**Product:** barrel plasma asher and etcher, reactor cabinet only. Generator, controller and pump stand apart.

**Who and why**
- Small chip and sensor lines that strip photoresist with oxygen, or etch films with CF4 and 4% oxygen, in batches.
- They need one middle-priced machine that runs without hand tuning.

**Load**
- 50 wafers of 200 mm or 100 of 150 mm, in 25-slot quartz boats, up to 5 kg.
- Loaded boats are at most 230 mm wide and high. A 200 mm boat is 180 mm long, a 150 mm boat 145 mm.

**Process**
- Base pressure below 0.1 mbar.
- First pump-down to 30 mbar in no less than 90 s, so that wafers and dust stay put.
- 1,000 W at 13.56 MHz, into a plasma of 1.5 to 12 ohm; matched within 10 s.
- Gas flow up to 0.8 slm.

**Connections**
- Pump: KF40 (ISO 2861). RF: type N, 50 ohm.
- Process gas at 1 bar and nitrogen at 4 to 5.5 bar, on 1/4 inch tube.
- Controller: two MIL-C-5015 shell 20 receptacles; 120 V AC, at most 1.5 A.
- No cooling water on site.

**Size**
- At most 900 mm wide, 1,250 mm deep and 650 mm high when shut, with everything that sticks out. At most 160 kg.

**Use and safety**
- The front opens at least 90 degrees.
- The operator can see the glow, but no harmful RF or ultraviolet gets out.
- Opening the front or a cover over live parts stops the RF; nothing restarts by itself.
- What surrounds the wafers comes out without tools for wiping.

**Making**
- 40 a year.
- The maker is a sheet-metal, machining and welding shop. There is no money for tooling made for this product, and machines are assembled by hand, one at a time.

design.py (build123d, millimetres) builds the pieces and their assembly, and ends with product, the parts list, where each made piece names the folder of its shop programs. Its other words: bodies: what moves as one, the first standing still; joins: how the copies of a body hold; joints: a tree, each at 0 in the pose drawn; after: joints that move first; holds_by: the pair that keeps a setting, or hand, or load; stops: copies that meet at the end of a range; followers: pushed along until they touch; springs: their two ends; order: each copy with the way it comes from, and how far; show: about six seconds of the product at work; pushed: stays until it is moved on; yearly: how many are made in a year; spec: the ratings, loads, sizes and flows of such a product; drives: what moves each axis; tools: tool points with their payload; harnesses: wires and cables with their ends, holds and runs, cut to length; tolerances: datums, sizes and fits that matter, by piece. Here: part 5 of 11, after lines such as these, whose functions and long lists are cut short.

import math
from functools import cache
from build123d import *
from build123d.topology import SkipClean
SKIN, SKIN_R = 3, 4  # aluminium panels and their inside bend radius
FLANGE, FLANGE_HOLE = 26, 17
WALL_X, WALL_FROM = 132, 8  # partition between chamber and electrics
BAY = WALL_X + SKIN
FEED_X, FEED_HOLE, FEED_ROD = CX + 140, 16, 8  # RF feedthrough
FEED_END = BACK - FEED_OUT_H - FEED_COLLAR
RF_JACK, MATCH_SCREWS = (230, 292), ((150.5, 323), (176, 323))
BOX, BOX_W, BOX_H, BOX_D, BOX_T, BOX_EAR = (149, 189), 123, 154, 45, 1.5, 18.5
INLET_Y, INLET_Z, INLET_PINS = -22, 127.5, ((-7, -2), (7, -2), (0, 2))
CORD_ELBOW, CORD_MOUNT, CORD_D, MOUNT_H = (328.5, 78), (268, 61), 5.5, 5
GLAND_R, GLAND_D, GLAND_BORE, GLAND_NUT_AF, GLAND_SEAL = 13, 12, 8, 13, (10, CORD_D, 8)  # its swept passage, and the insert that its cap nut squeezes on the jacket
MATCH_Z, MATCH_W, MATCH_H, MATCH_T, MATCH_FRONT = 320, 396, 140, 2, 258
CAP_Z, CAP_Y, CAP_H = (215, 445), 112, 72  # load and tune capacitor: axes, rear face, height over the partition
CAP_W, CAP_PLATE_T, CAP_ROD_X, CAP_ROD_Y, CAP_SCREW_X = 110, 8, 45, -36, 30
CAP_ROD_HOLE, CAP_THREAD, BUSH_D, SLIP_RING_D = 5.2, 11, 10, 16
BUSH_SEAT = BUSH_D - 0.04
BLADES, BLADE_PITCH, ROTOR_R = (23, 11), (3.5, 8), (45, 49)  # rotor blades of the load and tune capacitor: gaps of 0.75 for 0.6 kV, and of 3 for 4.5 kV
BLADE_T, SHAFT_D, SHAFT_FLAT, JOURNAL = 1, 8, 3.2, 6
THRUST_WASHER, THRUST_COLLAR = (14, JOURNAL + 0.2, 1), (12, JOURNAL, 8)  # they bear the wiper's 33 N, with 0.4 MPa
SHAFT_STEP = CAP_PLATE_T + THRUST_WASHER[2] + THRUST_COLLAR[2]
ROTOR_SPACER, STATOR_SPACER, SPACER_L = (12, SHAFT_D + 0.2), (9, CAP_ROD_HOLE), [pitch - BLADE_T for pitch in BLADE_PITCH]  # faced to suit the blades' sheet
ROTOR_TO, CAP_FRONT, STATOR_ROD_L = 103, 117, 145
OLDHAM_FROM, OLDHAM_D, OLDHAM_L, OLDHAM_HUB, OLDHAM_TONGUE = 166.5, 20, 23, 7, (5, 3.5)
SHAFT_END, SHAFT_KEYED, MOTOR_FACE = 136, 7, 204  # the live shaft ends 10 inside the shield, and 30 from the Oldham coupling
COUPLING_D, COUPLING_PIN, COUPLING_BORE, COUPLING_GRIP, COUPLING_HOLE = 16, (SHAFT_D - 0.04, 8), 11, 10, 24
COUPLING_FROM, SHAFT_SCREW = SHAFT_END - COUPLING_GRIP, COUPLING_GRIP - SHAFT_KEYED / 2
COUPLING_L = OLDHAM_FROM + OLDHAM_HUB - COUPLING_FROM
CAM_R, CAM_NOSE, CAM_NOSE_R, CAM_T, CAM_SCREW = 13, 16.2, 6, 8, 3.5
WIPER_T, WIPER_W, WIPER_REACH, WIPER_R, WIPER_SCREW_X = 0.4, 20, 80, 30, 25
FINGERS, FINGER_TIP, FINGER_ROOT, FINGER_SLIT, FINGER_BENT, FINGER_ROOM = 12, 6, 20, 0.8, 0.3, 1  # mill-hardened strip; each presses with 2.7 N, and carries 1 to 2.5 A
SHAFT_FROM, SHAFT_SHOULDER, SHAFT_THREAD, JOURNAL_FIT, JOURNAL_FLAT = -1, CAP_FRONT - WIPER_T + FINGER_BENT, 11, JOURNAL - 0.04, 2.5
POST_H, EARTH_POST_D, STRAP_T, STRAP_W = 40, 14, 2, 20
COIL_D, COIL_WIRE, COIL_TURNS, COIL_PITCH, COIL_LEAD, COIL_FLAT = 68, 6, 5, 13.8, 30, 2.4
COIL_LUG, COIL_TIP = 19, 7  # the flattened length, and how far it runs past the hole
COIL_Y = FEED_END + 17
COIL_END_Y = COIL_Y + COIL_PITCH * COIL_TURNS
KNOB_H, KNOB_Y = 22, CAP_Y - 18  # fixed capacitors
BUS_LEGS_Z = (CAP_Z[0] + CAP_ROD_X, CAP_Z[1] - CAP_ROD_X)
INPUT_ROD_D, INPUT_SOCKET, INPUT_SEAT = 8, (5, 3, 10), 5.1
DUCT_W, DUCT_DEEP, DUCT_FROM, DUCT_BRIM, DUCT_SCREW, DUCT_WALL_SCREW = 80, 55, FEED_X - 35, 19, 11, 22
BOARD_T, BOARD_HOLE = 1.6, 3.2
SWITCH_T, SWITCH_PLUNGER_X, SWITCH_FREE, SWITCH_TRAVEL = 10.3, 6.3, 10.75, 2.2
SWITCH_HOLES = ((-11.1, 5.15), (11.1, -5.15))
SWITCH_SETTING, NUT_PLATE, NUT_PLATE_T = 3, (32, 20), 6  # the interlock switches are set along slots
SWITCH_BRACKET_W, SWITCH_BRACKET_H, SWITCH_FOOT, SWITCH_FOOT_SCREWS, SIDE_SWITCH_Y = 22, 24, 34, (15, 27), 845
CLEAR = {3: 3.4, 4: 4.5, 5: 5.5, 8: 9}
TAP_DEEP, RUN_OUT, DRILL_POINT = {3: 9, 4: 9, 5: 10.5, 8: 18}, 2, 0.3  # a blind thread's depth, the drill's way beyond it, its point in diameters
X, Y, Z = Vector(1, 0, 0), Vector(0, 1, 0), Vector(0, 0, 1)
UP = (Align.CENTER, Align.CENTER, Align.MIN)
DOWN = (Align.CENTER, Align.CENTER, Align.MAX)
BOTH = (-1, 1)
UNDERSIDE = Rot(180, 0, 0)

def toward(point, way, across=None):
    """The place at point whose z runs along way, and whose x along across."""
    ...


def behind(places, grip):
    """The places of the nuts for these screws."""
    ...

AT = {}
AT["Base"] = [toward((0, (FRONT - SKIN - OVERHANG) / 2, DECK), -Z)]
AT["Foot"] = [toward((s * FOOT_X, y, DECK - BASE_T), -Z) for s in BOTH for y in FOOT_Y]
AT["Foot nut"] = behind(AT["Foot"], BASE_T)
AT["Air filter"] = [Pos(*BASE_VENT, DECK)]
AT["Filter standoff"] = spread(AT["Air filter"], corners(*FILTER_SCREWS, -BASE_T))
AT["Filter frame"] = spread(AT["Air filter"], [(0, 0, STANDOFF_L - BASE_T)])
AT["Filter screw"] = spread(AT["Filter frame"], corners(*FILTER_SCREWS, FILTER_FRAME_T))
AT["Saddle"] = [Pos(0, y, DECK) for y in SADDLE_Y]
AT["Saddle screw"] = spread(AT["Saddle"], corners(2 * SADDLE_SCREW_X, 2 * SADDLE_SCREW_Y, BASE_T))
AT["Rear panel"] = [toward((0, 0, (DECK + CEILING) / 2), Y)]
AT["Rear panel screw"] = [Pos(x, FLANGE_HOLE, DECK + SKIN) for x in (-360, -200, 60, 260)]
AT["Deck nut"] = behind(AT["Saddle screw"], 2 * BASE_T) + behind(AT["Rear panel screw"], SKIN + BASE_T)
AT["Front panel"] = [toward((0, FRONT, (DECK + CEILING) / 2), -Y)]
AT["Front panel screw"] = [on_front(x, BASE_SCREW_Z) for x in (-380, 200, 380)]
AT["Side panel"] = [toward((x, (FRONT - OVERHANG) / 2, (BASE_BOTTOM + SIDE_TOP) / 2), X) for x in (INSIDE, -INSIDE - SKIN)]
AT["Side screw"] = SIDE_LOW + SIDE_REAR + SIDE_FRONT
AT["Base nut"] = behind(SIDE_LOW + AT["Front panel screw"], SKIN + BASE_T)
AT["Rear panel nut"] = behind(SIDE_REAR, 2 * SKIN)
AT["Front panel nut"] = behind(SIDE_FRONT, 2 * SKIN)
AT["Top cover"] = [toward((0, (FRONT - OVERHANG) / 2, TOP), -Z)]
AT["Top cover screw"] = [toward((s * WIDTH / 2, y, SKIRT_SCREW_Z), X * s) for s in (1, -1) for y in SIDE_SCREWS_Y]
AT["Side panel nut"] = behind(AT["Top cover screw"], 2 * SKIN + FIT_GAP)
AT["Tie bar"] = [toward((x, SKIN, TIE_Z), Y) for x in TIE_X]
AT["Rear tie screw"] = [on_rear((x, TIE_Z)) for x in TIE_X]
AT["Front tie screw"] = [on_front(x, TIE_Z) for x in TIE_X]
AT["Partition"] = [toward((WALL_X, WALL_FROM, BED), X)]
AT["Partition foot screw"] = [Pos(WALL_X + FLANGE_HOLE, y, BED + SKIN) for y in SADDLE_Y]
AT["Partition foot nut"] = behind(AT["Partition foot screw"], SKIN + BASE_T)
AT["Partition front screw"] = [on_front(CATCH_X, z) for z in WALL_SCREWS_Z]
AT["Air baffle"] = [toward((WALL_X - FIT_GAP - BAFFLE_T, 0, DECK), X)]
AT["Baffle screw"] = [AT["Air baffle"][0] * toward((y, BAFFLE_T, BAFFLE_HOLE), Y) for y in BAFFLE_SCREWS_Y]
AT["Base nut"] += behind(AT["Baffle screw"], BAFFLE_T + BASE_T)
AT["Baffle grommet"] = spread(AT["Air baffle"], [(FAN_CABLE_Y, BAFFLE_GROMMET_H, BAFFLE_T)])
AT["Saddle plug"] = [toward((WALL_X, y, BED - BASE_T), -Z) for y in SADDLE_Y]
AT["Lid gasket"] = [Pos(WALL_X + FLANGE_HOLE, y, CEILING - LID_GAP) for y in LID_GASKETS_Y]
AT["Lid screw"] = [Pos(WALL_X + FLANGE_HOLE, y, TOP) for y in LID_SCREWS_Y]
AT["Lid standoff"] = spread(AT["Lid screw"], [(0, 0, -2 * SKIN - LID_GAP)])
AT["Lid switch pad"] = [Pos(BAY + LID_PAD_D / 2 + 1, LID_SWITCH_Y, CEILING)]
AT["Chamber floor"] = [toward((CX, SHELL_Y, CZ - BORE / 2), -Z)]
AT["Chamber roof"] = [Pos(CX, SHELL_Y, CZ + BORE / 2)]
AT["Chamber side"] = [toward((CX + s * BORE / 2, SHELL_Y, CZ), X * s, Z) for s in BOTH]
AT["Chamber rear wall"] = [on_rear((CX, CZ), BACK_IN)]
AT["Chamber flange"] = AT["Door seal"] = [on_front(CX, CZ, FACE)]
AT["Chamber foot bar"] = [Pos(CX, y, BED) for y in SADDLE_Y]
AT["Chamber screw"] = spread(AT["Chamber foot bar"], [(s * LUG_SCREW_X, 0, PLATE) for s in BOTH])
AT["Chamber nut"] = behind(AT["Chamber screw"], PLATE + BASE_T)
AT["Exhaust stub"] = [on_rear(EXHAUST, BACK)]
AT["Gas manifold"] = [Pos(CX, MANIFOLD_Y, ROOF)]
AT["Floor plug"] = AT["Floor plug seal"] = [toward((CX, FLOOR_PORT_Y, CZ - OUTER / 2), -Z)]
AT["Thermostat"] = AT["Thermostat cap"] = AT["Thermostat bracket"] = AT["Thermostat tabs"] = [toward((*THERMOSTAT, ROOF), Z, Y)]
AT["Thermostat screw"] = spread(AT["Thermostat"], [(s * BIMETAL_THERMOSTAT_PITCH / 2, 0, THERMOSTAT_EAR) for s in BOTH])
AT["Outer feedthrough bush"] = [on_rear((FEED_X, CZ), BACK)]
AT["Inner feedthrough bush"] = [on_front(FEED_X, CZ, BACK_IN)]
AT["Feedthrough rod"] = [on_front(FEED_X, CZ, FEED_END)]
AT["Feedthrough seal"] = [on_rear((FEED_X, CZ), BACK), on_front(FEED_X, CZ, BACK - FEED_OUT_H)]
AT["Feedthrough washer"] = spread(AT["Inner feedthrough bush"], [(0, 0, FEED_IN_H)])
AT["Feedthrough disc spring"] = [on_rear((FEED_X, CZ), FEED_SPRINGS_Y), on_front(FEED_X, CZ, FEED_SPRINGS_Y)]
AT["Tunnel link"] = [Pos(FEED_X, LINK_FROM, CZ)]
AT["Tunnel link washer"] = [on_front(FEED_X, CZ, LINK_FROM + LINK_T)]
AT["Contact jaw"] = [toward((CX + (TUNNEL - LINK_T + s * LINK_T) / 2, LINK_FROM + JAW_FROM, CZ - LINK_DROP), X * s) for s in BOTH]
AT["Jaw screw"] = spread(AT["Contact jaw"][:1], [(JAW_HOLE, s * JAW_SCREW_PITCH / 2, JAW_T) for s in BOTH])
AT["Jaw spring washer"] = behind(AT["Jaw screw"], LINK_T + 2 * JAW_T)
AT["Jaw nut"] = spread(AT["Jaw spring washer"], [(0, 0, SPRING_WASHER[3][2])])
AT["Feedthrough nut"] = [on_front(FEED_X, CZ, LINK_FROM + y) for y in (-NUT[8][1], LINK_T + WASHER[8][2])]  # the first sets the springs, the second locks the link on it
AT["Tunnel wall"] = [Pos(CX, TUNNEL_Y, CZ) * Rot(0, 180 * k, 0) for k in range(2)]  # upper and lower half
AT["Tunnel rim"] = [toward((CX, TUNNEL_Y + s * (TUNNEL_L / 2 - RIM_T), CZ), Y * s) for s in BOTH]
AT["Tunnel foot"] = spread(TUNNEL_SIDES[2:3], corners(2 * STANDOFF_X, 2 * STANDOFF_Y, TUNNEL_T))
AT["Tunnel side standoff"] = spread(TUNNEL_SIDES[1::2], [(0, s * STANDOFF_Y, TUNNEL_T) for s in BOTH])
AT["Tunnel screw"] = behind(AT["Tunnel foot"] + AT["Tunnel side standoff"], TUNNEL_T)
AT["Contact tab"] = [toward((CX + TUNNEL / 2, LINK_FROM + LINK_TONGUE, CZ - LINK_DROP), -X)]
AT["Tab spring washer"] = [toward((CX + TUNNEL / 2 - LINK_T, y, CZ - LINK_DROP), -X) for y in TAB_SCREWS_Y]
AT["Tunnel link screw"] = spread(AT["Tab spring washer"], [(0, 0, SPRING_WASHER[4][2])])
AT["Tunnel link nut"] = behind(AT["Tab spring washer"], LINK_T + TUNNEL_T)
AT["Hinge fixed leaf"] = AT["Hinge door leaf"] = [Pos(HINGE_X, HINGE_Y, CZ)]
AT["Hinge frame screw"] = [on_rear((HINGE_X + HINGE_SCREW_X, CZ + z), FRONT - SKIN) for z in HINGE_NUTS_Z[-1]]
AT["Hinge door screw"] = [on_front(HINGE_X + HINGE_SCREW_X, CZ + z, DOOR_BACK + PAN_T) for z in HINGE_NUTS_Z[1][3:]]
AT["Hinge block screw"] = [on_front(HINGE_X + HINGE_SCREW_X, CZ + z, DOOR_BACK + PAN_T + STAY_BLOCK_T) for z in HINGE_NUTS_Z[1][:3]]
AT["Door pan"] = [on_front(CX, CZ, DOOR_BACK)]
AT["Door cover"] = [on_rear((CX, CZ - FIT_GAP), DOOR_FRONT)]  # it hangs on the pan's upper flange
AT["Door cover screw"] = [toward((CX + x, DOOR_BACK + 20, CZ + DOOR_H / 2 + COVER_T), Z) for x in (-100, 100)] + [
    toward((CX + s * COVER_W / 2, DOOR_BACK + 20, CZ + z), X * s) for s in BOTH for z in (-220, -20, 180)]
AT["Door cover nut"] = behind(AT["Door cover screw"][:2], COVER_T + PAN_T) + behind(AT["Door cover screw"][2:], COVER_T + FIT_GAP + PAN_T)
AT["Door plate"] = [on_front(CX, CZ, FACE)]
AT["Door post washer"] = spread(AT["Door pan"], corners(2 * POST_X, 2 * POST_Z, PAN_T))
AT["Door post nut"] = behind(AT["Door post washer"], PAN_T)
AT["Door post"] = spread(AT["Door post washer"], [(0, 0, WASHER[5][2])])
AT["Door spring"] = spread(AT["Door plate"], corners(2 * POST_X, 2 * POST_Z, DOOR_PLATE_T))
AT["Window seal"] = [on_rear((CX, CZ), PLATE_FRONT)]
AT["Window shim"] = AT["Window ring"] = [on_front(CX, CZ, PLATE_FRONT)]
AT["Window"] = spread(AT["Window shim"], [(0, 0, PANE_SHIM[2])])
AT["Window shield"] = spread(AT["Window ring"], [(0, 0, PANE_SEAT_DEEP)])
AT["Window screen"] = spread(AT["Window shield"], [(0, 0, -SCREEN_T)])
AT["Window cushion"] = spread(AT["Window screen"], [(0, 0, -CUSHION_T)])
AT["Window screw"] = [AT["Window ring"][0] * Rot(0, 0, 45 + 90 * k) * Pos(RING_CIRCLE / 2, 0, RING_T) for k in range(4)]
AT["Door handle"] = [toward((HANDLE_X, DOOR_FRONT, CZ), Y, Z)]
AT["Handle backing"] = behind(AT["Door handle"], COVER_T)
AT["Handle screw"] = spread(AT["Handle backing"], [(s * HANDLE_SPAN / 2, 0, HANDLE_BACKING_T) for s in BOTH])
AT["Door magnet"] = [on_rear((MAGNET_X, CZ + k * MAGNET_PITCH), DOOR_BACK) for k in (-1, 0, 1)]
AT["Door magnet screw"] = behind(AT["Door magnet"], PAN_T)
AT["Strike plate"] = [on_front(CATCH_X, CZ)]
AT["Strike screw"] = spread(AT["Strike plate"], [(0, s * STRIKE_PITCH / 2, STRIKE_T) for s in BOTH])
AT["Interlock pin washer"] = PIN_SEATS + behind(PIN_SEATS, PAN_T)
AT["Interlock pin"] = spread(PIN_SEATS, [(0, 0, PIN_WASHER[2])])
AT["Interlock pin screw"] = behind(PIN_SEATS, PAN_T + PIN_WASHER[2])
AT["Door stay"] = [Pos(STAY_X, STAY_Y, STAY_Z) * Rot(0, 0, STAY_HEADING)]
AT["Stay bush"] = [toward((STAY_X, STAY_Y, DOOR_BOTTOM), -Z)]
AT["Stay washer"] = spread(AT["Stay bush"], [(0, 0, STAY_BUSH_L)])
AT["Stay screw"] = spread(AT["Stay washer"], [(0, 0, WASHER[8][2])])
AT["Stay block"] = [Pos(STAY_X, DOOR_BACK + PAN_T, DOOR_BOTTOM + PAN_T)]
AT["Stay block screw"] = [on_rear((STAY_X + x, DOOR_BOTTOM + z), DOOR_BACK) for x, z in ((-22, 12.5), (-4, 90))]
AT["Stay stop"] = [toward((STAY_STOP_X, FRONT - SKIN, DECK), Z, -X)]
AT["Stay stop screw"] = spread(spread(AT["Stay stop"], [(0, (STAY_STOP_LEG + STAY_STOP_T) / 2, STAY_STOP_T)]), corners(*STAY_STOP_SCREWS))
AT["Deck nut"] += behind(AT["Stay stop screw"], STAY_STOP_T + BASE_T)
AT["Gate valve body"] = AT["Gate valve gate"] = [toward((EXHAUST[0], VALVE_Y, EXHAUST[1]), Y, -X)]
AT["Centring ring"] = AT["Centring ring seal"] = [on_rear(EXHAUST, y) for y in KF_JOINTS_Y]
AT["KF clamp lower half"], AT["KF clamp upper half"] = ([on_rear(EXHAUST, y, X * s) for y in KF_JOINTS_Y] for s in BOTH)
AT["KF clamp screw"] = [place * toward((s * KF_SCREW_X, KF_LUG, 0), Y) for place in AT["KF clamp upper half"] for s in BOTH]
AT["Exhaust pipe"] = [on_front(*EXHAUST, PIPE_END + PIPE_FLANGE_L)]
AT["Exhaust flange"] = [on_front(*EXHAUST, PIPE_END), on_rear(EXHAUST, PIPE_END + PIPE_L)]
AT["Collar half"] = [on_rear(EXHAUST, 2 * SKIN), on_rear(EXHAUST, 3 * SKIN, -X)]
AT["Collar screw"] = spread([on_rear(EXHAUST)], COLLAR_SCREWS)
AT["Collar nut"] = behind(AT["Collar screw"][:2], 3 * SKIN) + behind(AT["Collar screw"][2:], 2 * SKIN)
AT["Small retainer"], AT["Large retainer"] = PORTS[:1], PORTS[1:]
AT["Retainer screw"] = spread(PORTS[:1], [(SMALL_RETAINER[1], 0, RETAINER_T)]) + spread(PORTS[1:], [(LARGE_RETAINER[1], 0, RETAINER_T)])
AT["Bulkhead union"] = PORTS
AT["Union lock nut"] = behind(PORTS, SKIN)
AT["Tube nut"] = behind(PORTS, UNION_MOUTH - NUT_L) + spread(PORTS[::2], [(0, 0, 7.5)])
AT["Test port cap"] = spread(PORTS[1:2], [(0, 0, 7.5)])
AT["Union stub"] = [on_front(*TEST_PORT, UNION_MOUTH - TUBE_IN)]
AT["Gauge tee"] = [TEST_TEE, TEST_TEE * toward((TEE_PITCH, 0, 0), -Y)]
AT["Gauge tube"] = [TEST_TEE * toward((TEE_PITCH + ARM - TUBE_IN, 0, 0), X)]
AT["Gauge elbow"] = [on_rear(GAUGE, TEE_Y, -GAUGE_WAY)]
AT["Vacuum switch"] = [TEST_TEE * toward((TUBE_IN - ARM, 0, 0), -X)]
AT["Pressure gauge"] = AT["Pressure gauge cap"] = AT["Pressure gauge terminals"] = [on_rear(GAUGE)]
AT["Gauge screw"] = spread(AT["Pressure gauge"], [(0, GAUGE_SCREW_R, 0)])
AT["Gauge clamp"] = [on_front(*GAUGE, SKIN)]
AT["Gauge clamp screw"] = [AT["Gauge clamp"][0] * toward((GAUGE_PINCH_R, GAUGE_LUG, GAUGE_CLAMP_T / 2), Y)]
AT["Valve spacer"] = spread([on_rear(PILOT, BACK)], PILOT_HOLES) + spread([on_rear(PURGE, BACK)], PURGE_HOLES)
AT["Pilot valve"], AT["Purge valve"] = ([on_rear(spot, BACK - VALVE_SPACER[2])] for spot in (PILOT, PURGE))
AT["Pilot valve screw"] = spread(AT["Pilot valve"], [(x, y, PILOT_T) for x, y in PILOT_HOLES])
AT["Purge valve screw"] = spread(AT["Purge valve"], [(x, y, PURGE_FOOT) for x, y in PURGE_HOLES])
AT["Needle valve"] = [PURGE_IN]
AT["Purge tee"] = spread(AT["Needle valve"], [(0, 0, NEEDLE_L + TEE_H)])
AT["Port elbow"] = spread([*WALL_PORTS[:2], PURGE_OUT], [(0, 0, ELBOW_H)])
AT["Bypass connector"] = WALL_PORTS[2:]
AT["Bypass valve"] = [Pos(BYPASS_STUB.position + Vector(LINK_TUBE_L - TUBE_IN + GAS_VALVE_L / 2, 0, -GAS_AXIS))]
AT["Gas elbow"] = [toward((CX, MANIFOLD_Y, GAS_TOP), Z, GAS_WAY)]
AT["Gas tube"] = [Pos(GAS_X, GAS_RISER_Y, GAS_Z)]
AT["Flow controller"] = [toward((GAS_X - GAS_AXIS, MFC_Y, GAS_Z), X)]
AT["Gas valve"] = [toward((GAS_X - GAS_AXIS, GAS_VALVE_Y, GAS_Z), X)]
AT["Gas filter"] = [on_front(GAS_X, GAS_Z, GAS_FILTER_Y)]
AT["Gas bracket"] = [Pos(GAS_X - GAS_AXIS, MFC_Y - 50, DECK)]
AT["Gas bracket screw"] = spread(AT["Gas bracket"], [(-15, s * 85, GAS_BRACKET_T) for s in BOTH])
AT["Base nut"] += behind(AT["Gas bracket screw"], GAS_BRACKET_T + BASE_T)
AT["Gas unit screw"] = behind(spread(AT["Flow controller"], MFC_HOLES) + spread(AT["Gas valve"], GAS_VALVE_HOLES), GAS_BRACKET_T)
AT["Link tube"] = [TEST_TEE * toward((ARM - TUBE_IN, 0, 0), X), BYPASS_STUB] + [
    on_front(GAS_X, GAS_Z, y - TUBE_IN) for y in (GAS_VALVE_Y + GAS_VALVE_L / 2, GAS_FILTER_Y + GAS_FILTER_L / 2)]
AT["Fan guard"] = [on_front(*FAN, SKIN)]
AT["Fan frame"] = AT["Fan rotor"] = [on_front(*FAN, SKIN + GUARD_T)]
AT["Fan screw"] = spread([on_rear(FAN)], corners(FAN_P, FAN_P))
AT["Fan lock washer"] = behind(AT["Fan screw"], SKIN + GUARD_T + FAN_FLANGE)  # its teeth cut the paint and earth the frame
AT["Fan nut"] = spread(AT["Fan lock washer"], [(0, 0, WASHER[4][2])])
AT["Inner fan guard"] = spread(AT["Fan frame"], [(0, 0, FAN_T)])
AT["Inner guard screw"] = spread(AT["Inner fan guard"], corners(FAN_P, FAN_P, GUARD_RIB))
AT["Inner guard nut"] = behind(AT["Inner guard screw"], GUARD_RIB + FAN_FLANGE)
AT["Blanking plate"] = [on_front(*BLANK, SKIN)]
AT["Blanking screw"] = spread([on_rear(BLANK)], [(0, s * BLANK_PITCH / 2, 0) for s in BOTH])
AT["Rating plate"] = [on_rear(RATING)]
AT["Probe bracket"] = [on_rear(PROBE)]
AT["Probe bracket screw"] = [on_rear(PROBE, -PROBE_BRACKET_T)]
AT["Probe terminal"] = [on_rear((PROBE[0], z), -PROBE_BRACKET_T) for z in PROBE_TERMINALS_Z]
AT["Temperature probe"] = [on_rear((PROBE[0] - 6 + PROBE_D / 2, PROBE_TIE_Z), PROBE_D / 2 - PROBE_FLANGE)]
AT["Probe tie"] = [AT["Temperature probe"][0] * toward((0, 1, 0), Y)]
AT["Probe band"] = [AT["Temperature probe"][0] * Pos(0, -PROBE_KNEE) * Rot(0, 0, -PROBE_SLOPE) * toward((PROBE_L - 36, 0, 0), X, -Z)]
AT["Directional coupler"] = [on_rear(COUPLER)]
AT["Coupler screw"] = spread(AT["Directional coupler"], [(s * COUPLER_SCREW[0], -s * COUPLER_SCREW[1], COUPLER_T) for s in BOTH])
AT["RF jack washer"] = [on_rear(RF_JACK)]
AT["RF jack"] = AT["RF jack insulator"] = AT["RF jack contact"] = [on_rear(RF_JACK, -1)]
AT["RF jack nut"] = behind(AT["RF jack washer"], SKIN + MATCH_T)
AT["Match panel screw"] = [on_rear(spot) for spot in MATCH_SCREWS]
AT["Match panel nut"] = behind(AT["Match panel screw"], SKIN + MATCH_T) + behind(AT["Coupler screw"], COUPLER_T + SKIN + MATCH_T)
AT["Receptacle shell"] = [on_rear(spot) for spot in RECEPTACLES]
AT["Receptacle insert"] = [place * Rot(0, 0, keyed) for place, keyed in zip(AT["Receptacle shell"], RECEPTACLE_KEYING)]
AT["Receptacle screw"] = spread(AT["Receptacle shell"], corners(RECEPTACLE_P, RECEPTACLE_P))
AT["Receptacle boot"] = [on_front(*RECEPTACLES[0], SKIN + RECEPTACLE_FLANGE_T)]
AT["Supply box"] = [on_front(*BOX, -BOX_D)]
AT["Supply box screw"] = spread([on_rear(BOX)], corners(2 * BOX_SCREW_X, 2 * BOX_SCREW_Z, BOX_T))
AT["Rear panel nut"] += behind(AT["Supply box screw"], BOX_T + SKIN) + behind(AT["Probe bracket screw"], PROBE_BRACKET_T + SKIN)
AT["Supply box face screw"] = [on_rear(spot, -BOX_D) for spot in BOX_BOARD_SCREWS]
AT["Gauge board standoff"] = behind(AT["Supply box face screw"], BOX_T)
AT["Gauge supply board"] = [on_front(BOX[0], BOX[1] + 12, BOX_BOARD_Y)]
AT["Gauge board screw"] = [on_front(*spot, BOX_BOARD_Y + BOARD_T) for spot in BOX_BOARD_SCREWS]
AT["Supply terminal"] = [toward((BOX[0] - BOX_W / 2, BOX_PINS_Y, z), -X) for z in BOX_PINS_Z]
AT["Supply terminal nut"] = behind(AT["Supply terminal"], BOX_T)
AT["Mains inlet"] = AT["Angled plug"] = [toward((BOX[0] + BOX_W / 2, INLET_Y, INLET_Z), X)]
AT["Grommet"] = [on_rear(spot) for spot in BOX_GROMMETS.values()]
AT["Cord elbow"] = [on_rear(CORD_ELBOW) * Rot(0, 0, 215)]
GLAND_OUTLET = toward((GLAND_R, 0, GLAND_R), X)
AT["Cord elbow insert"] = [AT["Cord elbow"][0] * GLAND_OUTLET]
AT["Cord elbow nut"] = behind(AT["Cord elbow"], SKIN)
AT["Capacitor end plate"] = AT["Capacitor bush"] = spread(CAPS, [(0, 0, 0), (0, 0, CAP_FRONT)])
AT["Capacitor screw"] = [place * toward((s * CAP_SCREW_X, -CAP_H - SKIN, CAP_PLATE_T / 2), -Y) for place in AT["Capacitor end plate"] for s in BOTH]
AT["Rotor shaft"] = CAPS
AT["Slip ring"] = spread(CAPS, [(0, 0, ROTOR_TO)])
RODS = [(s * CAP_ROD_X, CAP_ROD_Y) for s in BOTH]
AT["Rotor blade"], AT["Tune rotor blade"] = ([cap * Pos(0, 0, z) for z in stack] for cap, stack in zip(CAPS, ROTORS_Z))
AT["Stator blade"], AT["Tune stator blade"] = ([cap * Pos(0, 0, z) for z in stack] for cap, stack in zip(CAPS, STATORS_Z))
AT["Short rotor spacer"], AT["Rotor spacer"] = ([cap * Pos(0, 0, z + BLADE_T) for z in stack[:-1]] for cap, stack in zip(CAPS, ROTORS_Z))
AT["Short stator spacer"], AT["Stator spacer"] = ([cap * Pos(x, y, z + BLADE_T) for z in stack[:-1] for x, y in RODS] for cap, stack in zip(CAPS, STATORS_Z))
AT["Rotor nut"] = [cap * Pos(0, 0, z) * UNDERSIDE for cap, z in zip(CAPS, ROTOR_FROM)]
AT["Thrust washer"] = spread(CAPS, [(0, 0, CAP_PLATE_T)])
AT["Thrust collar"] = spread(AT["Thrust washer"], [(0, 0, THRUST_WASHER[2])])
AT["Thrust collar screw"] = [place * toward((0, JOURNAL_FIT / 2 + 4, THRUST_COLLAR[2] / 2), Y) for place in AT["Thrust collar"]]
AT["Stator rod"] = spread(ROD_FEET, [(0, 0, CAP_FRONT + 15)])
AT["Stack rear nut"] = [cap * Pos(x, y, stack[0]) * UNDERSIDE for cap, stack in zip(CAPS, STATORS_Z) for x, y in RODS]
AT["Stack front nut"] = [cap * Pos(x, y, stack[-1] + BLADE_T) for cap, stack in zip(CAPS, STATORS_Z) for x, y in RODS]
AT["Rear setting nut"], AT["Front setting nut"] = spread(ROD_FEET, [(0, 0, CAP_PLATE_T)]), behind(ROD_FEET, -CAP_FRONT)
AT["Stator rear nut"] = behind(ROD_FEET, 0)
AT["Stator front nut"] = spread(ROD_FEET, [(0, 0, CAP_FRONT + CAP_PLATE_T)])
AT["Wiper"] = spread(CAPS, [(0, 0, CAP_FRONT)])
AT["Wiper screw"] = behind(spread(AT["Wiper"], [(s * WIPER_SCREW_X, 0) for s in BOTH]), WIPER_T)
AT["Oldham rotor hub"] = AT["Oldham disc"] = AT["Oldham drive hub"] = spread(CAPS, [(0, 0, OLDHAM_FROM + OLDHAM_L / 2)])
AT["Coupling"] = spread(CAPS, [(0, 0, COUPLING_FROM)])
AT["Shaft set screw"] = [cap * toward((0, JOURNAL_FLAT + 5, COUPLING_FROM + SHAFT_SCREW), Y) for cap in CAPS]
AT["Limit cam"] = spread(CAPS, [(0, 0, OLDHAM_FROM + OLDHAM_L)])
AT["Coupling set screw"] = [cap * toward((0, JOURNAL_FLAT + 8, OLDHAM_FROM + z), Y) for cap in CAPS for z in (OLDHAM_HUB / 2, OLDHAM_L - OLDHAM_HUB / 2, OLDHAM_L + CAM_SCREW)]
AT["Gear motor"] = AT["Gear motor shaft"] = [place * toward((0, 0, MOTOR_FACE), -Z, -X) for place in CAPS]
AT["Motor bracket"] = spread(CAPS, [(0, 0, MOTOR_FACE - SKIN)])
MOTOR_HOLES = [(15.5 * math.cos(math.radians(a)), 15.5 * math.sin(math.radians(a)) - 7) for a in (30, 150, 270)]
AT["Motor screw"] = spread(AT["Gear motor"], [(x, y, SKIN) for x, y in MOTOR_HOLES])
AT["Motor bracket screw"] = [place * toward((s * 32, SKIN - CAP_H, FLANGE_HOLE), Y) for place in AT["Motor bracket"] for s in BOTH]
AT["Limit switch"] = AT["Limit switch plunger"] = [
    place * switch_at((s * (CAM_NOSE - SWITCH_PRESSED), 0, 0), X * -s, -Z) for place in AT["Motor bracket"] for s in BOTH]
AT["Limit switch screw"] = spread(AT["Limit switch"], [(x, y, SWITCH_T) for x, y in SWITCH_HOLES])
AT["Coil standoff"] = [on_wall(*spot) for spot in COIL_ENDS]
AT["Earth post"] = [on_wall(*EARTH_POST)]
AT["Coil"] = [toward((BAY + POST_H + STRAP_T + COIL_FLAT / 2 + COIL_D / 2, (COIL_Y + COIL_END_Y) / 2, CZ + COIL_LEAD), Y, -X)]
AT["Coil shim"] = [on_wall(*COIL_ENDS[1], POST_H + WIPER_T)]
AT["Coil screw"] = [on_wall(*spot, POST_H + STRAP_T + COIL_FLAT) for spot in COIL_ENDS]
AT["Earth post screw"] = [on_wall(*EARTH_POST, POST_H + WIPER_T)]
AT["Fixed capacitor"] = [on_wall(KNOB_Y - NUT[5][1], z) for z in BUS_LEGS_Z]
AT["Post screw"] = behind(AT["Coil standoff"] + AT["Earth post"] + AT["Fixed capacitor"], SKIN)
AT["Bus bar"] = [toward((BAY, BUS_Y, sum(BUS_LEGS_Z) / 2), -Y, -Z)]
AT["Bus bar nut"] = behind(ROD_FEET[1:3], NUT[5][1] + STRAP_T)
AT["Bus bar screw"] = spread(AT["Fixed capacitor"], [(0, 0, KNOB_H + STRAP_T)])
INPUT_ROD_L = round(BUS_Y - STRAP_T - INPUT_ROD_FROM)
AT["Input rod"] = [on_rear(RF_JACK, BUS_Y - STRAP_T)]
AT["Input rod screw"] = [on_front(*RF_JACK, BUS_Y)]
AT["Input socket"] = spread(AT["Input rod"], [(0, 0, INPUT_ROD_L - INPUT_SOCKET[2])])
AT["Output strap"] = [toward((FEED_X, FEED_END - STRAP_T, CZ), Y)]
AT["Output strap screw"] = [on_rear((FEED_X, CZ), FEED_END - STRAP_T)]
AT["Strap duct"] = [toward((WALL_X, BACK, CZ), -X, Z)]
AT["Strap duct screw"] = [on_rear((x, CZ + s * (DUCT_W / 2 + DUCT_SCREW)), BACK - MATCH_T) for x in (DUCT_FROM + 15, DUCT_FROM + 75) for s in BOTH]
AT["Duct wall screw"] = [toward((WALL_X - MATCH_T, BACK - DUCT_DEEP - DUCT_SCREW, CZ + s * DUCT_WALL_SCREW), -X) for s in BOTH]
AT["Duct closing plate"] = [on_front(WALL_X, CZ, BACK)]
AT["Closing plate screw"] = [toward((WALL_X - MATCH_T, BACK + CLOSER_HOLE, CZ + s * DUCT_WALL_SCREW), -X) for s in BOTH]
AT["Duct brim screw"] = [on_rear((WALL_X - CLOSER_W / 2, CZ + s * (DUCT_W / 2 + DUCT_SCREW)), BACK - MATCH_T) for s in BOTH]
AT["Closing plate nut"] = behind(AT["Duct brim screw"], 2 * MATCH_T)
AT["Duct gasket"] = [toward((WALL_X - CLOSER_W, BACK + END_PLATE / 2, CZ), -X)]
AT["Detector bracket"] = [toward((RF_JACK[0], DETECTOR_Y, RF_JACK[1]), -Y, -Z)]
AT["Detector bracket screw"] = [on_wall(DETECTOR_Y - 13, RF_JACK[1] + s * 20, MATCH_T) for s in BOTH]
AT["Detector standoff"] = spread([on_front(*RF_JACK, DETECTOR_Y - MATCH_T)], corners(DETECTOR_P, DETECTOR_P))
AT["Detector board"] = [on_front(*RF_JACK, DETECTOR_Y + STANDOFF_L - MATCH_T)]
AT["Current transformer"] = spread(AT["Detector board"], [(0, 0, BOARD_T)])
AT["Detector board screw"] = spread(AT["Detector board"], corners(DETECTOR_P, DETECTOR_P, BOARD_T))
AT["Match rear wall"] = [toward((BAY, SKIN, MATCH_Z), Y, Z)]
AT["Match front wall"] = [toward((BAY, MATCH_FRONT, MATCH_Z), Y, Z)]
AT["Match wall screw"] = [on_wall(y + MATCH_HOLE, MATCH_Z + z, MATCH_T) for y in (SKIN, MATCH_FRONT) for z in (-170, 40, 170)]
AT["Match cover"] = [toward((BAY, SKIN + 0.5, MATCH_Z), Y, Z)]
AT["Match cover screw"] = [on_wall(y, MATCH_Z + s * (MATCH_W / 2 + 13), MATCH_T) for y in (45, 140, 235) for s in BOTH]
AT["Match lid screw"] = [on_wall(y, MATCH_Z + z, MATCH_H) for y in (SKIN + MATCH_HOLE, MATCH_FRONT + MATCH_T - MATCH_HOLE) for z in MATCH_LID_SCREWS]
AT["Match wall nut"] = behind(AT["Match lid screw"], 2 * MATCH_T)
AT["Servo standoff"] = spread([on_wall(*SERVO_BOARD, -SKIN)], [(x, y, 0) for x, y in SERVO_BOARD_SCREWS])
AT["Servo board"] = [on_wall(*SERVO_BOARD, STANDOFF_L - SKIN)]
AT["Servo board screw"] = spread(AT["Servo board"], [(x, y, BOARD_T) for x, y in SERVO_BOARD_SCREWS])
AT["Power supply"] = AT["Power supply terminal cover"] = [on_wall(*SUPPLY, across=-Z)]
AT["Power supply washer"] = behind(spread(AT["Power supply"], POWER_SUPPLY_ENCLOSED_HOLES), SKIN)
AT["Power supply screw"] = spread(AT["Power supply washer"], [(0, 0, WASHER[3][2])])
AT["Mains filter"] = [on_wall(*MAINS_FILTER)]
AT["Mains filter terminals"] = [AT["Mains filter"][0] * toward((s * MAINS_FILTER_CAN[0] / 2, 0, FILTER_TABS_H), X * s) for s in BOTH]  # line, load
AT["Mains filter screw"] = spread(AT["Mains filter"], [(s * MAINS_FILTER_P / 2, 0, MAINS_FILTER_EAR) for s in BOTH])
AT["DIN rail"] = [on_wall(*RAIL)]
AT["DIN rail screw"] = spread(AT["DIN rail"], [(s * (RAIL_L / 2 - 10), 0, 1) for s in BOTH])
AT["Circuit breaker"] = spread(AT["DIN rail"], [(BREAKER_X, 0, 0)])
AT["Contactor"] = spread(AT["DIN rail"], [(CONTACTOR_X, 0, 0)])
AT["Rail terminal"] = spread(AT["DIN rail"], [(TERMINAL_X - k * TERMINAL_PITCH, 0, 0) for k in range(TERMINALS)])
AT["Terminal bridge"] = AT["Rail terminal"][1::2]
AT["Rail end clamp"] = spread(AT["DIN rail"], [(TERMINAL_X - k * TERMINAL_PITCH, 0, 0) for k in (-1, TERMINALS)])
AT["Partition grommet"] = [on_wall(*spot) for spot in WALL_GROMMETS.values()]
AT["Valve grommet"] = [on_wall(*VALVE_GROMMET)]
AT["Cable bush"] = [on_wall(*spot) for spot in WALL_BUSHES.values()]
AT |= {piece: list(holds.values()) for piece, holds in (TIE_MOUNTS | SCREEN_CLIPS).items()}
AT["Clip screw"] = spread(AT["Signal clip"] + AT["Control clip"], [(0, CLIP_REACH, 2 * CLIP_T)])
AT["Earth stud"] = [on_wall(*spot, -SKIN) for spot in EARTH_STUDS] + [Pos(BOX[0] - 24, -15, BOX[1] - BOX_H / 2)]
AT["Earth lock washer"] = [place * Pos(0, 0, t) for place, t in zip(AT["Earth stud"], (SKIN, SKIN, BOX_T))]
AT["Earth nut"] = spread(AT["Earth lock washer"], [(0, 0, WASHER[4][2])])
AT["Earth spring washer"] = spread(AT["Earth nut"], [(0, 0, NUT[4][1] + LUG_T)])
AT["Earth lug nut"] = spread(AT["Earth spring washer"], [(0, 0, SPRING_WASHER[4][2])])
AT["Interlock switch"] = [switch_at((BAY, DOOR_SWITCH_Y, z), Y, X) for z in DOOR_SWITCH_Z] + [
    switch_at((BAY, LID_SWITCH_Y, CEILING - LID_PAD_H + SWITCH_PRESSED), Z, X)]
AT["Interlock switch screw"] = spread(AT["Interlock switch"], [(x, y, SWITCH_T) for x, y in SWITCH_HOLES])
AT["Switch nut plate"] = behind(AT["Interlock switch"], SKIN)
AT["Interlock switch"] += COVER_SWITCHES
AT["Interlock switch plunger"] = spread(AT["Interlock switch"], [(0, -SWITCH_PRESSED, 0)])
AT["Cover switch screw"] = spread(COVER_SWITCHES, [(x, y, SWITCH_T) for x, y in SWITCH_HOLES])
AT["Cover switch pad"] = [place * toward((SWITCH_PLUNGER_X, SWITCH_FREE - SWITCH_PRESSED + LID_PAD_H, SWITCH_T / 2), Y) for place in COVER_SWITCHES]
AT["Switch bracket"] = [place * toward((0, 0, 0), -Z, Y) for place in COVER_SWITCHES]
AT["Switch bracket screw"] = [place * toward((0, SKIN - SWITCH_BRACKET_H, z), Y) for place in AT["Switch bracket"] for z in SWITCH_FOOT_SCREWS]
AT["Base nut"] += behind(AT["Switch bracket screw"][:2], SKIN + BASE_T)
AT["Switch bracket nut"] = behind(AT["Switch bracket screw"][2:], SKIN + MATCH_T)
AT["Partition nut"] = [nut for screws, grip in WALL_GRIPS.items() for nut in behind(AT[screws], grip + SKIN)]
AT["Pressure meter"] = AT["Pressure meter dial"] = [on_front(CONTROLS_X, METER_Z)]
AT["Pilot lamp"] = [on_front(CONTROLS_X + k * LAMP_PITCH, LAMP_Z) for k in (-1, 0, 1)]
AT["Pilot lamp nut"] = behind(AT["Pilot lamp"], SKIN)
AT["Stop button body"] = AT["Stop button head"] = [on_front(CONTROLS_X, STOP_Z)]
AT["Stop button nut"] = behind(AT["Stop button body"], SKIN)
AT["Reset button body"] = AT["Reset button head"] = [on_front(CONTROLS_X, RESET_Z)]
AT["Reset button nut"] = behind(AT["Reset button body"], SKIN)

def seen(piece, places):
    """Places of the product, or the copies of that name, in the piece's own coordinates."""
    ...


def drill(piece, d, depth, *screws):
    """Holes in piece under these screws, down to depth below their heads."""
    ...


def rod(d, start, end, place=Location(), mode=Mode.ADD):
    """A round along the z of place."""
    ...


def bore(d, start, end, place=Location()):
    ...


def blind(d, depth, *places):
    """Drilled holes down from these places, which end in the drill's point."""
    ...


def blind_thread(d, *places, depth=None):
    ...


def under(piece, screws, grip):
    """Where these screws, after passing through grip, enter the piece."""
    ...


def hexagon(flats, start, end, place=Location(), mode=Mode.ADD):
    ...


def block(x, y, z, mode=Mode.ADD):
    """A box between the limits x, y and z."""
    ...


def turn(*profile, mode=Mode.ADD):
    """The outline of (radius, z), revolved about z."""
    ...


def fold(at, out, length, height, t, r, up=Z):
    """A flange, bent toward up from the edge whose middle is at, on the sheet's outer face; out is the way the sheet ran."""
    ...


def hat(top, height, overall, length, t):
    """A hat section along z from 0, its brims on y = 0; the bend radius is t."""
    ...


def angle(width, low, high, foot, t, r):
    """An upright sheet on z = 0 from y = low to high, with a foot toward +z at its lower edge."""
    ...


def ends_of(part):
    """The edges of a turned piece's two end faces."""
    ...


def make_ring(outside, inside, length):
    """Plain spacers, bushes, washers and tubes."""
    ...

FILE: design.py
@cache
def make_supply_box():
    me, t = "Supply box", BOX_T
    a, b = BOX_W - 4 * t, BOX_H - 4 * t
    with BuildPart() as box:
        Box(a, b, t, align=UP)
        for s in BOTH:
            fold((s * a / 2, 0, 0), X * s, b, BOX_D - 0.5, t, t)
            fold((0, s * b / 2, 0), Y * s, a, BOX_D - 2 * t, t, t)
            fold((0, s * (BOX_H / 2 - t), BOX_D - 2 * t), Z, a, BOX_EAR + t, t, t, Y * s)
        with BuildSketch(*seen(me, "Mains inlet")):
            Rectangle(27.2, 19.6)
        extrude(amount=-t, mode=Mode.SUBTRACT)
        drill(me, CLEAR[3], t, "Supply box face screw")
        drill(me, CLEAR[4], t, "Supply box screw")
        drill(me, 4.2, t, "Supply terminal")
        drill(me, 4, t, behind(AT["Earth stud"], 0))
    return box.part


@cache
def make_gauge_supply_board():
    with BuildPart() as board:  # fuse, converter and filters for plus and minus 15 V
        Box(117, 120, BOARD_T, align=UP)
        drill("Gauge supply board", BOARD_HOLE, BOARD_T, "Gauge board screw")
    return board.part


@cache
def make_mains_inlet():
    with BuildPart() as inlet:  # IEC 60320 C14, snap-in
        block((-15, 15), (-11, 11), (0, 2))
        block((-13.5, 13.5), (-9.7, 9.7), (-19, 0))
        block((-14, 14), (-3, 3), (-BOX_T - 2, -BOX_T))  # barbs
        block((-12, 12), (-8, 8), (-16, 2), Mode.SUBTRACT)
        with Locations(*[(x, y, -27) for x, y in INLET_PINS]):
            Box(2, 4, 24, align=UP)
    return inlet.part


@cache
def make_angled_plug():
    with BuildPart() as plug:  # IEC 60320 C13
        block((-14, 14), (-11, 9), (2, 24))
        fillet(plug.edges().filter_by(Axis.X).group_by(Axis.Z)[-1], 4)
        block((-11.7, 11.7), (-7.7, 7.7), (-15, 2))
        with Locations(*[(x, y, -15) for x, y in INLET_PINS]):  # sprung contacts
            Box(1.96, 4.4, 13, align=UP, mode=Mode.SUBTRACT)
        for k, d in enumerate((13, 10, 11.5, 8.5, 9.5)):  # ribbed cord guard
            rod(d, 10 + 3 * k, 13 + 3 * k, toward((0, 0, 18), -Y))
    return plug.part


@cache
def make_grommet(hole, t=SKIN):
    r = hole / 2
    with BuildPart() as grommet:
        turn((r - 2, 2), (r + 1.5, 2), (r + 1.5, 0), (r, 0), (r, -t), (r + 1, -t), (r - 0.5, -t - 2), (r - 2, -t - 2))
    return grommet.part


@cache
def make_cord_elbow():
    seat, _, grip = GLAND_SEAL
    knee = Axis((GLAND_R, 0, 0), Y)
    with BuildPart() as elbow:
        with BuildSketch():
            Circle(GLAND_D / 2)
        revolve(axis=knee, revolution_arc=90)
        rod(25, 0, 3)
        rod(16, -9, 0)  # M16
        hexagon(GLAND_NUT_AF, 0, grip + 1, GLAND_OUTLET)
        with BuildSketch():
            Circle(GLAND_BORE / 2)
        revolve(axis=knee, revolution_arc=90, mode=Mode.SUBTRACT)
        Cone(GLAND_BORE / 2 + 2, GLAND_BORE / 2, 9, align=DOWN, mode=Mode.SUBTRACT)
        bore(seat, 0, grip, GLAND_OUTLET)
        bore(CORD_D + 1.5, 0, grip + 1, GLAND_OUTLET)
    return elbow.part


@cache
def make_cord_mount():
    with BuildPart() as mount:
        with BuildSketch():
            RectangleRounded(19, 19, 2)
        extrude(amount=1.5)
        block((-4, 4), (-3, 3), (1.5, MOUNT_H))
        block((-2, 2), (-3, 3), (1.5, 3.5), Mode.SUBTRACT)
    return mount.part


# Matching network

@cache
def make_capacitor_end_plate():
    with BuildPart() as plate:
        with BuildSketch() as outline:
            Polygon((-CAP_W / 2, -CAP_H), (CAP_W / 2, -CAP_H), (CAP_W / 2, -3), (20, WIPER_R + 2), (-20, WIPER_R + 2), (-CAP_W / 2, -3), align=None)
            fillet(outline.vertices().sort_by(Axis.Y)[2:], 8)
            Circle(BUSH_SEAT / 2, mode=Mode.SUBTRACT)
            with Locations(*RODS):
                Circle(CAP_ROD_HOLE / 2, mode=Mode.SUBTRACT)
        extrude(amount=CAP_PLATE_T)
        bore(2 * FINGER_ROOT, 0, FINGER_ROOM)  # the wiper's fingers bend into it
        for s in BOTH:
            bore(3, 0, CAP_PLATE_T, Pos(s * WIPER_SCREW_X, 0))  # M3
        blind_thread(4, *under("Capacitor end plate", AT["Capacitor screw"][:2], SKIN), depth=CAP_THREAD)
    return plate.part


@cache
def make_rotor_shaft():
    with BuildPart() as shaft:
        rod(JOURNAL_FIT, SHAFT_FROM, SHAFT_END)
        chamfer(ends_of(shaft), 0.5)
        rod(SHAFT_D, SHAFT_STEP, SHAFT_SHOULDER - 0.5)  # M8 under the nut
        block((-5, 5), (SHAFT_FLAT, 5), (SHAFT_STEP, ROTOR_TO + 0.5), Mode.SUBTRACT)  # keys the blades
        block((-5, 5), (JOURNAL_FLAT, 5), (SHAFT_END - SHAFT_KEYED, SHAFT_END), Mode.SUBTRACT)  # for the set screw
    return shaft.part


@cache
def make_thrust_collar():
    with BuildPart() as collar:  # lies against the shaft's step, and turns on the thrust washer
        add(make_ring(*THRUST_COLLAR))
        bore(4, 0, THRUST_COLLAR[0], toward((0, 0, THRUST_COLLAR[2] / 2), Y))  # M4
    return collar.part


@cache
def make_slip_ring():
    """Brazed to the shaft: the blades are clamped against it, the wiper's fingers bear on its face, and the front bush leaves it 0.1 of end play."""
    return make_ring(SLIP_RING_D, SHAFT_D + 0.1, SHAFT_SHOULDER - ROTOR_TO)


def rotor_blade(radius):
    with BuildSketch() as eye:
        Circle(SHAFT_D / 2 + 0.1)
        with Locations((0, SHAFT_FLAT + 0.1)):
            Rectangle(10, 5, align=(Align.CENTER, Align.MIN), mode=Mode.SUBTRACT)
    with BuildPart() as blade:
        with BuildSketch():
            Circle(radius)
            Rectangle(radius, 2 * radius, align=(Align.MIN, Align.CENTER), mode=Mode.INTERSECT)
            Circle(8)
            add(eye.sketch, mode=Mode.SUBTRACT)
        extrude(amount=BLADE_T)
    return blade.part


@cache
def make_rotor_blade():
    return rotor_blade(ROTOR_R[0])


@cache
def make_tune_rotor_blade():
    return rotor_blade(ROTOR_R[1])


@cache
def make_rotor_spacer(k):
    return make_ring(*ROTOR_SPACER, SPACER_L[k])


def stator_blade(radius):
    with BuildPart() as blade:
        with BuildSketch():
            with Locations((0, -2)):
                RectangleRounded(2 * CAP_ROD_X + 14, radius - 1, 4, align=(Align.CENTER, Align.MAX))
            Circle(12, mode=Mode.SUBTRACT)
            with Locations(*RODS):
                Circle(CAP_ROD_HOLE / 2, mode=Mode.SUBTRACT)
        extrude(amount=BLADE_T)
    return blade.part


@cache
def make_stator_blade():
    return stator_blade(ROTOR_R[0])


@cache
def make_tune_stator_blade():
    return stator_blade(ROTOR_R[1])


@cache
def make_stator_spacer(k):
    return make_ring(*STATOR_SPACER, SPACER_L[k])


@cache
def make_wiper():
    t, foot = WIPER_T, POST_H - CAP_H
    hole = CAP_Y + CAP_FRONT - COIL_END_Y
    with BuildPart() as wiper:  # a ring of fingers, drawn flat as they are cut; the slip ring bends them
        with BuildSketch():
            Circle(WIPER_R)
            Rectangle(WIPER_REACH + WIPER_W / 2, WIPER_W, align=(Align.MAX, Align.CENTER))
            with Locations((-WIPER_REACH, 0)):
                Rectangle(WIPER_W, -foot - 3 * t, align=(Align.CENTER, Align.MAX))
            Circle(FINGER_TIP, mode=Mode.SUBTRACT)
            with PolarLocations(FINGER_ROOT / 2, FINGERS, 180 / FINGERS):
                SlotOverall(FINGER_ROOT, FINGER_SLIT, mode=Mode.SUBTRACT)
            with GridLocations(2 * WIPER_SCREW_X, 0, 2, 1):
                Circle(CLEAR[3] / 2, mode=Mode.SUBTRACT)
        extrude(amount=-t)
        fold((-WIPER_REACH, foot + 3 * t, 0), -Y, WIPER_W, hole + 8, t, 2 * t, -Z)
        bore(CLEAR[4], 0, t, toward((-WIPER_REACH, foot, -hole), Y))
    return wiper.part


@cache
def make_oldham_hub(side, d):
    """One end of the coupling that takes up the offset between motor and rotor; the two tongues stand crosswise."""
    face, (wide, high) = OLDHAM_L / 2 - OLDHAM_HUB, OLDHAM_TONGUE
    with BuildPart() as hub:
        with Locations(Pos(0, 0, side * face) * Rot(0, 0, 45 + 45 * side)):
            Box(OLDHAM_D, wide, 2 * high)
        Cylinder(OLDHAM_D / 2, OLDHAM_L, mode=Mode.INTERSECT)
        rod(OLDHAM_D, *sorted((side * face, side * OLDHAM_L / 2)))
        bore(d, -OLDHAM_L, OLDHAM_L)
        bore(3, 0, OLDHAM_D, toward((0, 0, side * (OLDHAM_L - OLDHAM_HUB) / 2), Y))  # M3
    return hub.part


@cache
def make_oldham_disc():
    face, (wide, high) = OLDHAM_L / 2 - OLDHAM_HUB, OLDHAM_TONGUE
    with BuildPart() as slider:
        rod(OLDHAM_D, -face, face)
        with Locations(*[Pos(0, 0, side * face) * Rot(0, 0, 45 + 45 * side) for side in BOTH]):
            Box(OLDHAM_D + 1, wide, 2 * high, mode=Mode.SUBTRACT)
    return slider.part

@cache
def make_coupling():
    with BuildPart() as coupling:  # insulates the live rotor, and alone passes the shield's wall; 4.1 kV heat it with 0.7 W
        rod(COUPLING_D, 0, COUPLING_L - COUPLING_PIN[1])
        rod(COUPLING_PIN[0], 0, COUPLING_L)
        chamfer(coupling.edges().group_by(Axis.Z)[-1], 0.5)
        block((-5, 5), (JOURNAL_FLAT, 5), (COUPLING_L - OLDHAM_HUB, COUPLING_L), Mode.SUBTRACT)  # for the hub's set screw
        blind(JOURNAL, COUPLING_BORE, UNDERSIDE)
        bore(3, 0, COUPLING_D, toward((0, 0, SHAFT_SCREW), Y))  # M3
    return coupling.part


@cache
def make_limit_cam():
    nose, reach = CAM_NOSE_R, CAM_NOSE - CAM_NOSE_R
    s = (CAM_R - nose) / reach
    c = math.sqrt(1 - s * s)
    with BuildPart() as cam:  # on the motor's shaft; it trips the limit switches
        with BuildSketch():
            Circle(CAM_R)
            Polygon((-CAM_R * c, CAM_R * s), (CAM_R * c, CAM_R * s), (nose * c, reach + nose * s), (-nose * c, reach + nose * s), align=None)
            with Locations((0, reach)):
                Circle(nose)
        extrude(amount=CAM_T)
        bore(JOURNAL, 0, CAM_T)
        bore(3, 0, CAM_NOSE, toward((0, 0, CAM_SCREW), Y))  # M3
    return cam.part


@cache
def make_gear_motor():
    middle = Pos(0, -7)
    with BuildPart() as motor:
        rod(34.5, -57.3, -26.5, middle)
        fillet(motor.edges().filter_by(GeomType.CIRCLE).sort_by(Axis.Z)[0], 2)
        rod(37, -26.5, 0, middle)  # gearbox
        rod(10, -59.8, -57.3, middle)
        rod(12, 0, 6)
        for s in BOTH:
            block((s * 11 - 0.25, s * 11 + 0.25), (-8.5, -5.5), (-63.3, -57.3))
        bore(6.06, -6, 6)
        for hole in MOTOR_HOLES:
            bore(3, -3.6, 0, Pos(*hole))
    return motor.part


@cache
def make_gear_motor_shaft():
    with BuildPart() as shaft:
        rod(JOURNAL, -5.9, 21)
        chamfer(shaft.edges().group_by(Axis.Z)[-1], 0.5)
        block((-3, 3), (2.5, 4), (9, 21), Mode.SUBTRACT)
    return shaft.part


@cache
def make_motor_bracket():
    me = "Motor bracket"
    with BuildPart() as bracket:
        angle(84, -CAP_H, 28, FLANGE, SKIN, SKIN_R)
        fillet(bracket.edges().filter_by(Axis.Z).group_by(Axis.Y)[-1], 5)
        bore(12.3, 0, SKIN)
        drill(me, CLEAR[3], SKIN, "Motor screw")
        drill(me, CLEAR[4] + 0.5, SKIN, "Motor bracket screw")
        drill(me, 3, SWITCH_T + SKIN, "Limit switch screw")  # M3
    return bracket.part


@cache
def make_switch():
    with BuildPart() as switch:
        with BuildSketch():
            RectangleRounded(27.8, 15.9, 1)
            with Locations(*SWITCH_HOLES):
                Circle(1.55, mode=Mode.SUBTRACT)
        extrude(amount=SWITCH_T)
        bore(3.3, SWITCH_FREE - 6 - SWITCH_TRAVEL, 9, toward((SWITCH_PLUNGER_X, 0, SWITCH_T / 2), Y))
        tab = (SWITCH_T / 2 - 2.4, SWITCH_T / 2 + 2.4)
        block((-9.25, -8.75), (-16, -7), tab)  # common
        for y in (4.5, -1.5):  # closed and open at rest
            block((13, 22), (y - 0.25, y + 0.25), tab)
    return switch.part


@cache
def make_switch_nut_plate():
    with BuildPart() as plate:  # slides with its switch behind the partition, so one screwdriver sets it
        with BuildSketch():
            RectangleRounded(*NUT_PLATE, 3)
        extrude(amount=NUT_PLATE_T)
        drill("Switch nut plate", 3, SWITCH_T + SKIN + NUT_PLATE_T, "Interlock switch screw")  # M3
    return plate.part


@cache
def make_switch_bracket():
    me = "Switch bracket"
    with BuildPart() as bracket:  # it is set along the slots in its foot
        angle(SWITCH_BRACKET_W, -SWITCH_BRACKET_H, 17, SWITCH_FOOT, SKIN, SKIN_R)
        fillet(bracket.edges().filter_by(Axis.Z).group_by(Axis.Y)[-1], 3)
        with BuildSketch(*seen(me, AT["Switch bracket screw"][:2])):
            SlotCenterToCenter(SWITCH_SETTING, CLEAR[4])
        extrude(amount=-SKIN, mode=Mode.SUBTRACT)
        drill(me, 3, SWITCH_T + SKIN, "Cover switch screw")  # M3
    return bracket.part


@cache
def make_switch_plunger():
    with BuildPart() as plunger:
        rod(3.2, SWITCH_FREE - 6, SWITCH_FREE, toward((SWITCH_PLUNGER_X, 0, SWITCH_T / 2), Y))
        fillet(plunger.edges().group_by(Axis.Y)[-1], 1)
    return plunger.part


@cache
def make_coil():
    height, full = COIL_TURNS * COIL_PITCH, COIL_LEAD + COIL_TIP - COIL_LUG - 1.2 * COIL_WIRE
    with BuildPart() as lead:  # along z from the last turn, its end hammered flat and drilled
        rod(COIL_WIRE, 0, full)
        with BuildSketch(Plane.XY.offset(full)):
            Circle(COIL_WIRE / 2)
        with BuildSketch(Plane.XY.offset(COIL_LEAD + COIL_TIP - COIL_LUG)) as flat:
            SlotOverall(11.8, COIL_FLAT, rotation=90)
        loft()
        extrude(flat.sketch, COIL_LUG)
        bore(CLEAR[4], -3, 3, toward((0, 0, COIL_LEAD), X))
    with BuildPart() as coil:
        with BuildLine():
            path = Helix(COIL_PITCH, height, COIL_D / 2, center=(0, 0, -height / 2))
        with BuildSketch(Plane(path @ 0, x_dir=X, z_dir=Y)):
            Circle(COIL_WIRE / 2)
        sweep(is_frenet=True)
        with Locations(toward(path @ 0, -Y, X), toward(path @ 1, Y, X)):
            add(lead.part)
    return coil.part


@cache
def make_post(d, height):
    """A pillar with an M4 thread in each end."""
    with BuildPart() as post:
        rod(d, 0, height)
        chamfer(post.edges().filter_by(GeomType.CIRCLE), 0.5)
        blind_thread(4, UNDERSIDE, Pos(0, 0, height))
    return post.part


@cache
def make_fixed_capacitor():
    with BuildPart() as knob:
        rod(22, 0, KNOB_H)
        fillet(ends_of(knob), 2)
        bore(4, 0, TAP_DEEP[4])
        bore(4, KNOB_H - TAP_DEEP[4], KNOB_H)
    return knob.part


@cache
def make_earth_post():
    return make_post(EARTH_POST_D, POST_H)


@cache
def make_bus_bar():
    t, half, line = STRAP_T, (BUS_LEGS_Z[1] - BUS_LEGS_Z[0]) / 2, RF_JACK[0] - BAY
    with BuildPart() as bar:
        with BuildSketch() as arch:
            with Locations((0, KNOB_H + 2 * t)):
                Rectangle(2 * half + 16, line + 8 - KNOB_H - 2 * t, align=(Align.CENTER, Align.MIN))
                Rectangle(2 * half - 16, line - 8 - KNOB_H - 2 * t, align=(Align.CENTER, Align.MIN), mode=Mode.SUBTRACT)
            fillet(arch.vertices().sort_by(Axis.Y)[4:], 6)
        extrude(amount=t)
        for s in BOTH:
            fold((s * half, KNOB_H + 2 * t, 0), -Y, 16, CAP_Y - KNOB_Y + 8, t, t)
        drill("Bus bar", CLEAR[5], t, "Bus bar nut")
        drill("Bus bar", CLEAR[4], t, "Bus bar screw", "Input rod screw")
    return bar.part


@cache
def make_input_rod():
    with BuildPart() as line:
        rod(INPUT_ROD_D, 0, INPUT_ROD_L)
        chamfer(ends_of(line), 0.5)
        blind_thread(4, UNDERSIDE)
        blind(INPUT_SEAT, INPUT_SOCKET[2], Pos(0, 0, INPUT_ROD_L))  # for the sprung socket that the jack's pin slides into
    return line.part


@cache
def make_output_strap():
    t = STRAP_T
    edge = BAY + POST_H - t - FEED_X
    with BuildPart() as strap:
        with BuildSketch():
            Circle(STRAP_W / 2)
            Rectangle(edge, STRAP_W, align=(Align.MIN, Align.CENTER))
        extrude(amount=t)
        fold((edge, 0, 0), X, STRAP_W, COIL_Y - FEED_END + t + 8, t, t)
        drill("Output strap", CLEAR[4] + 0.5, t + COIL_FLAT, "Output strap screw", "Coil screw")
    return strap.part


@cache
def make_strap_duct():
    t, length = MATCH_T, WALL_X - DUCT_FROM
    with BuildPart() as section:
        hat(DUCT_W, DUCT_DEEP, DUCT_W + 2 * DUCT_BRIM, length - 4 * t, t)
    with BuildPart() as duct:  # screens the output strap and carries the RF return
        add(Pos(0, 0, 2 * t) * Rot(0, 0, 180) * section.part)
        fold((0, t - DUCT_DEEP, 2 * t), -Z, DUCT_W - 4 * t, 21, t, t, -Y)
        fold((0, -DUCT_DEEP, length - 2 * t), Z, DUCT_W - 4 * t, DUCT_DEEP - 0.5, t, t, Y)
        drill("Strap duct", CLEAR[4] + 0.5, t, "Strap duct screw", "Duct wall screw", "Duct brim screw")
    return duct.part
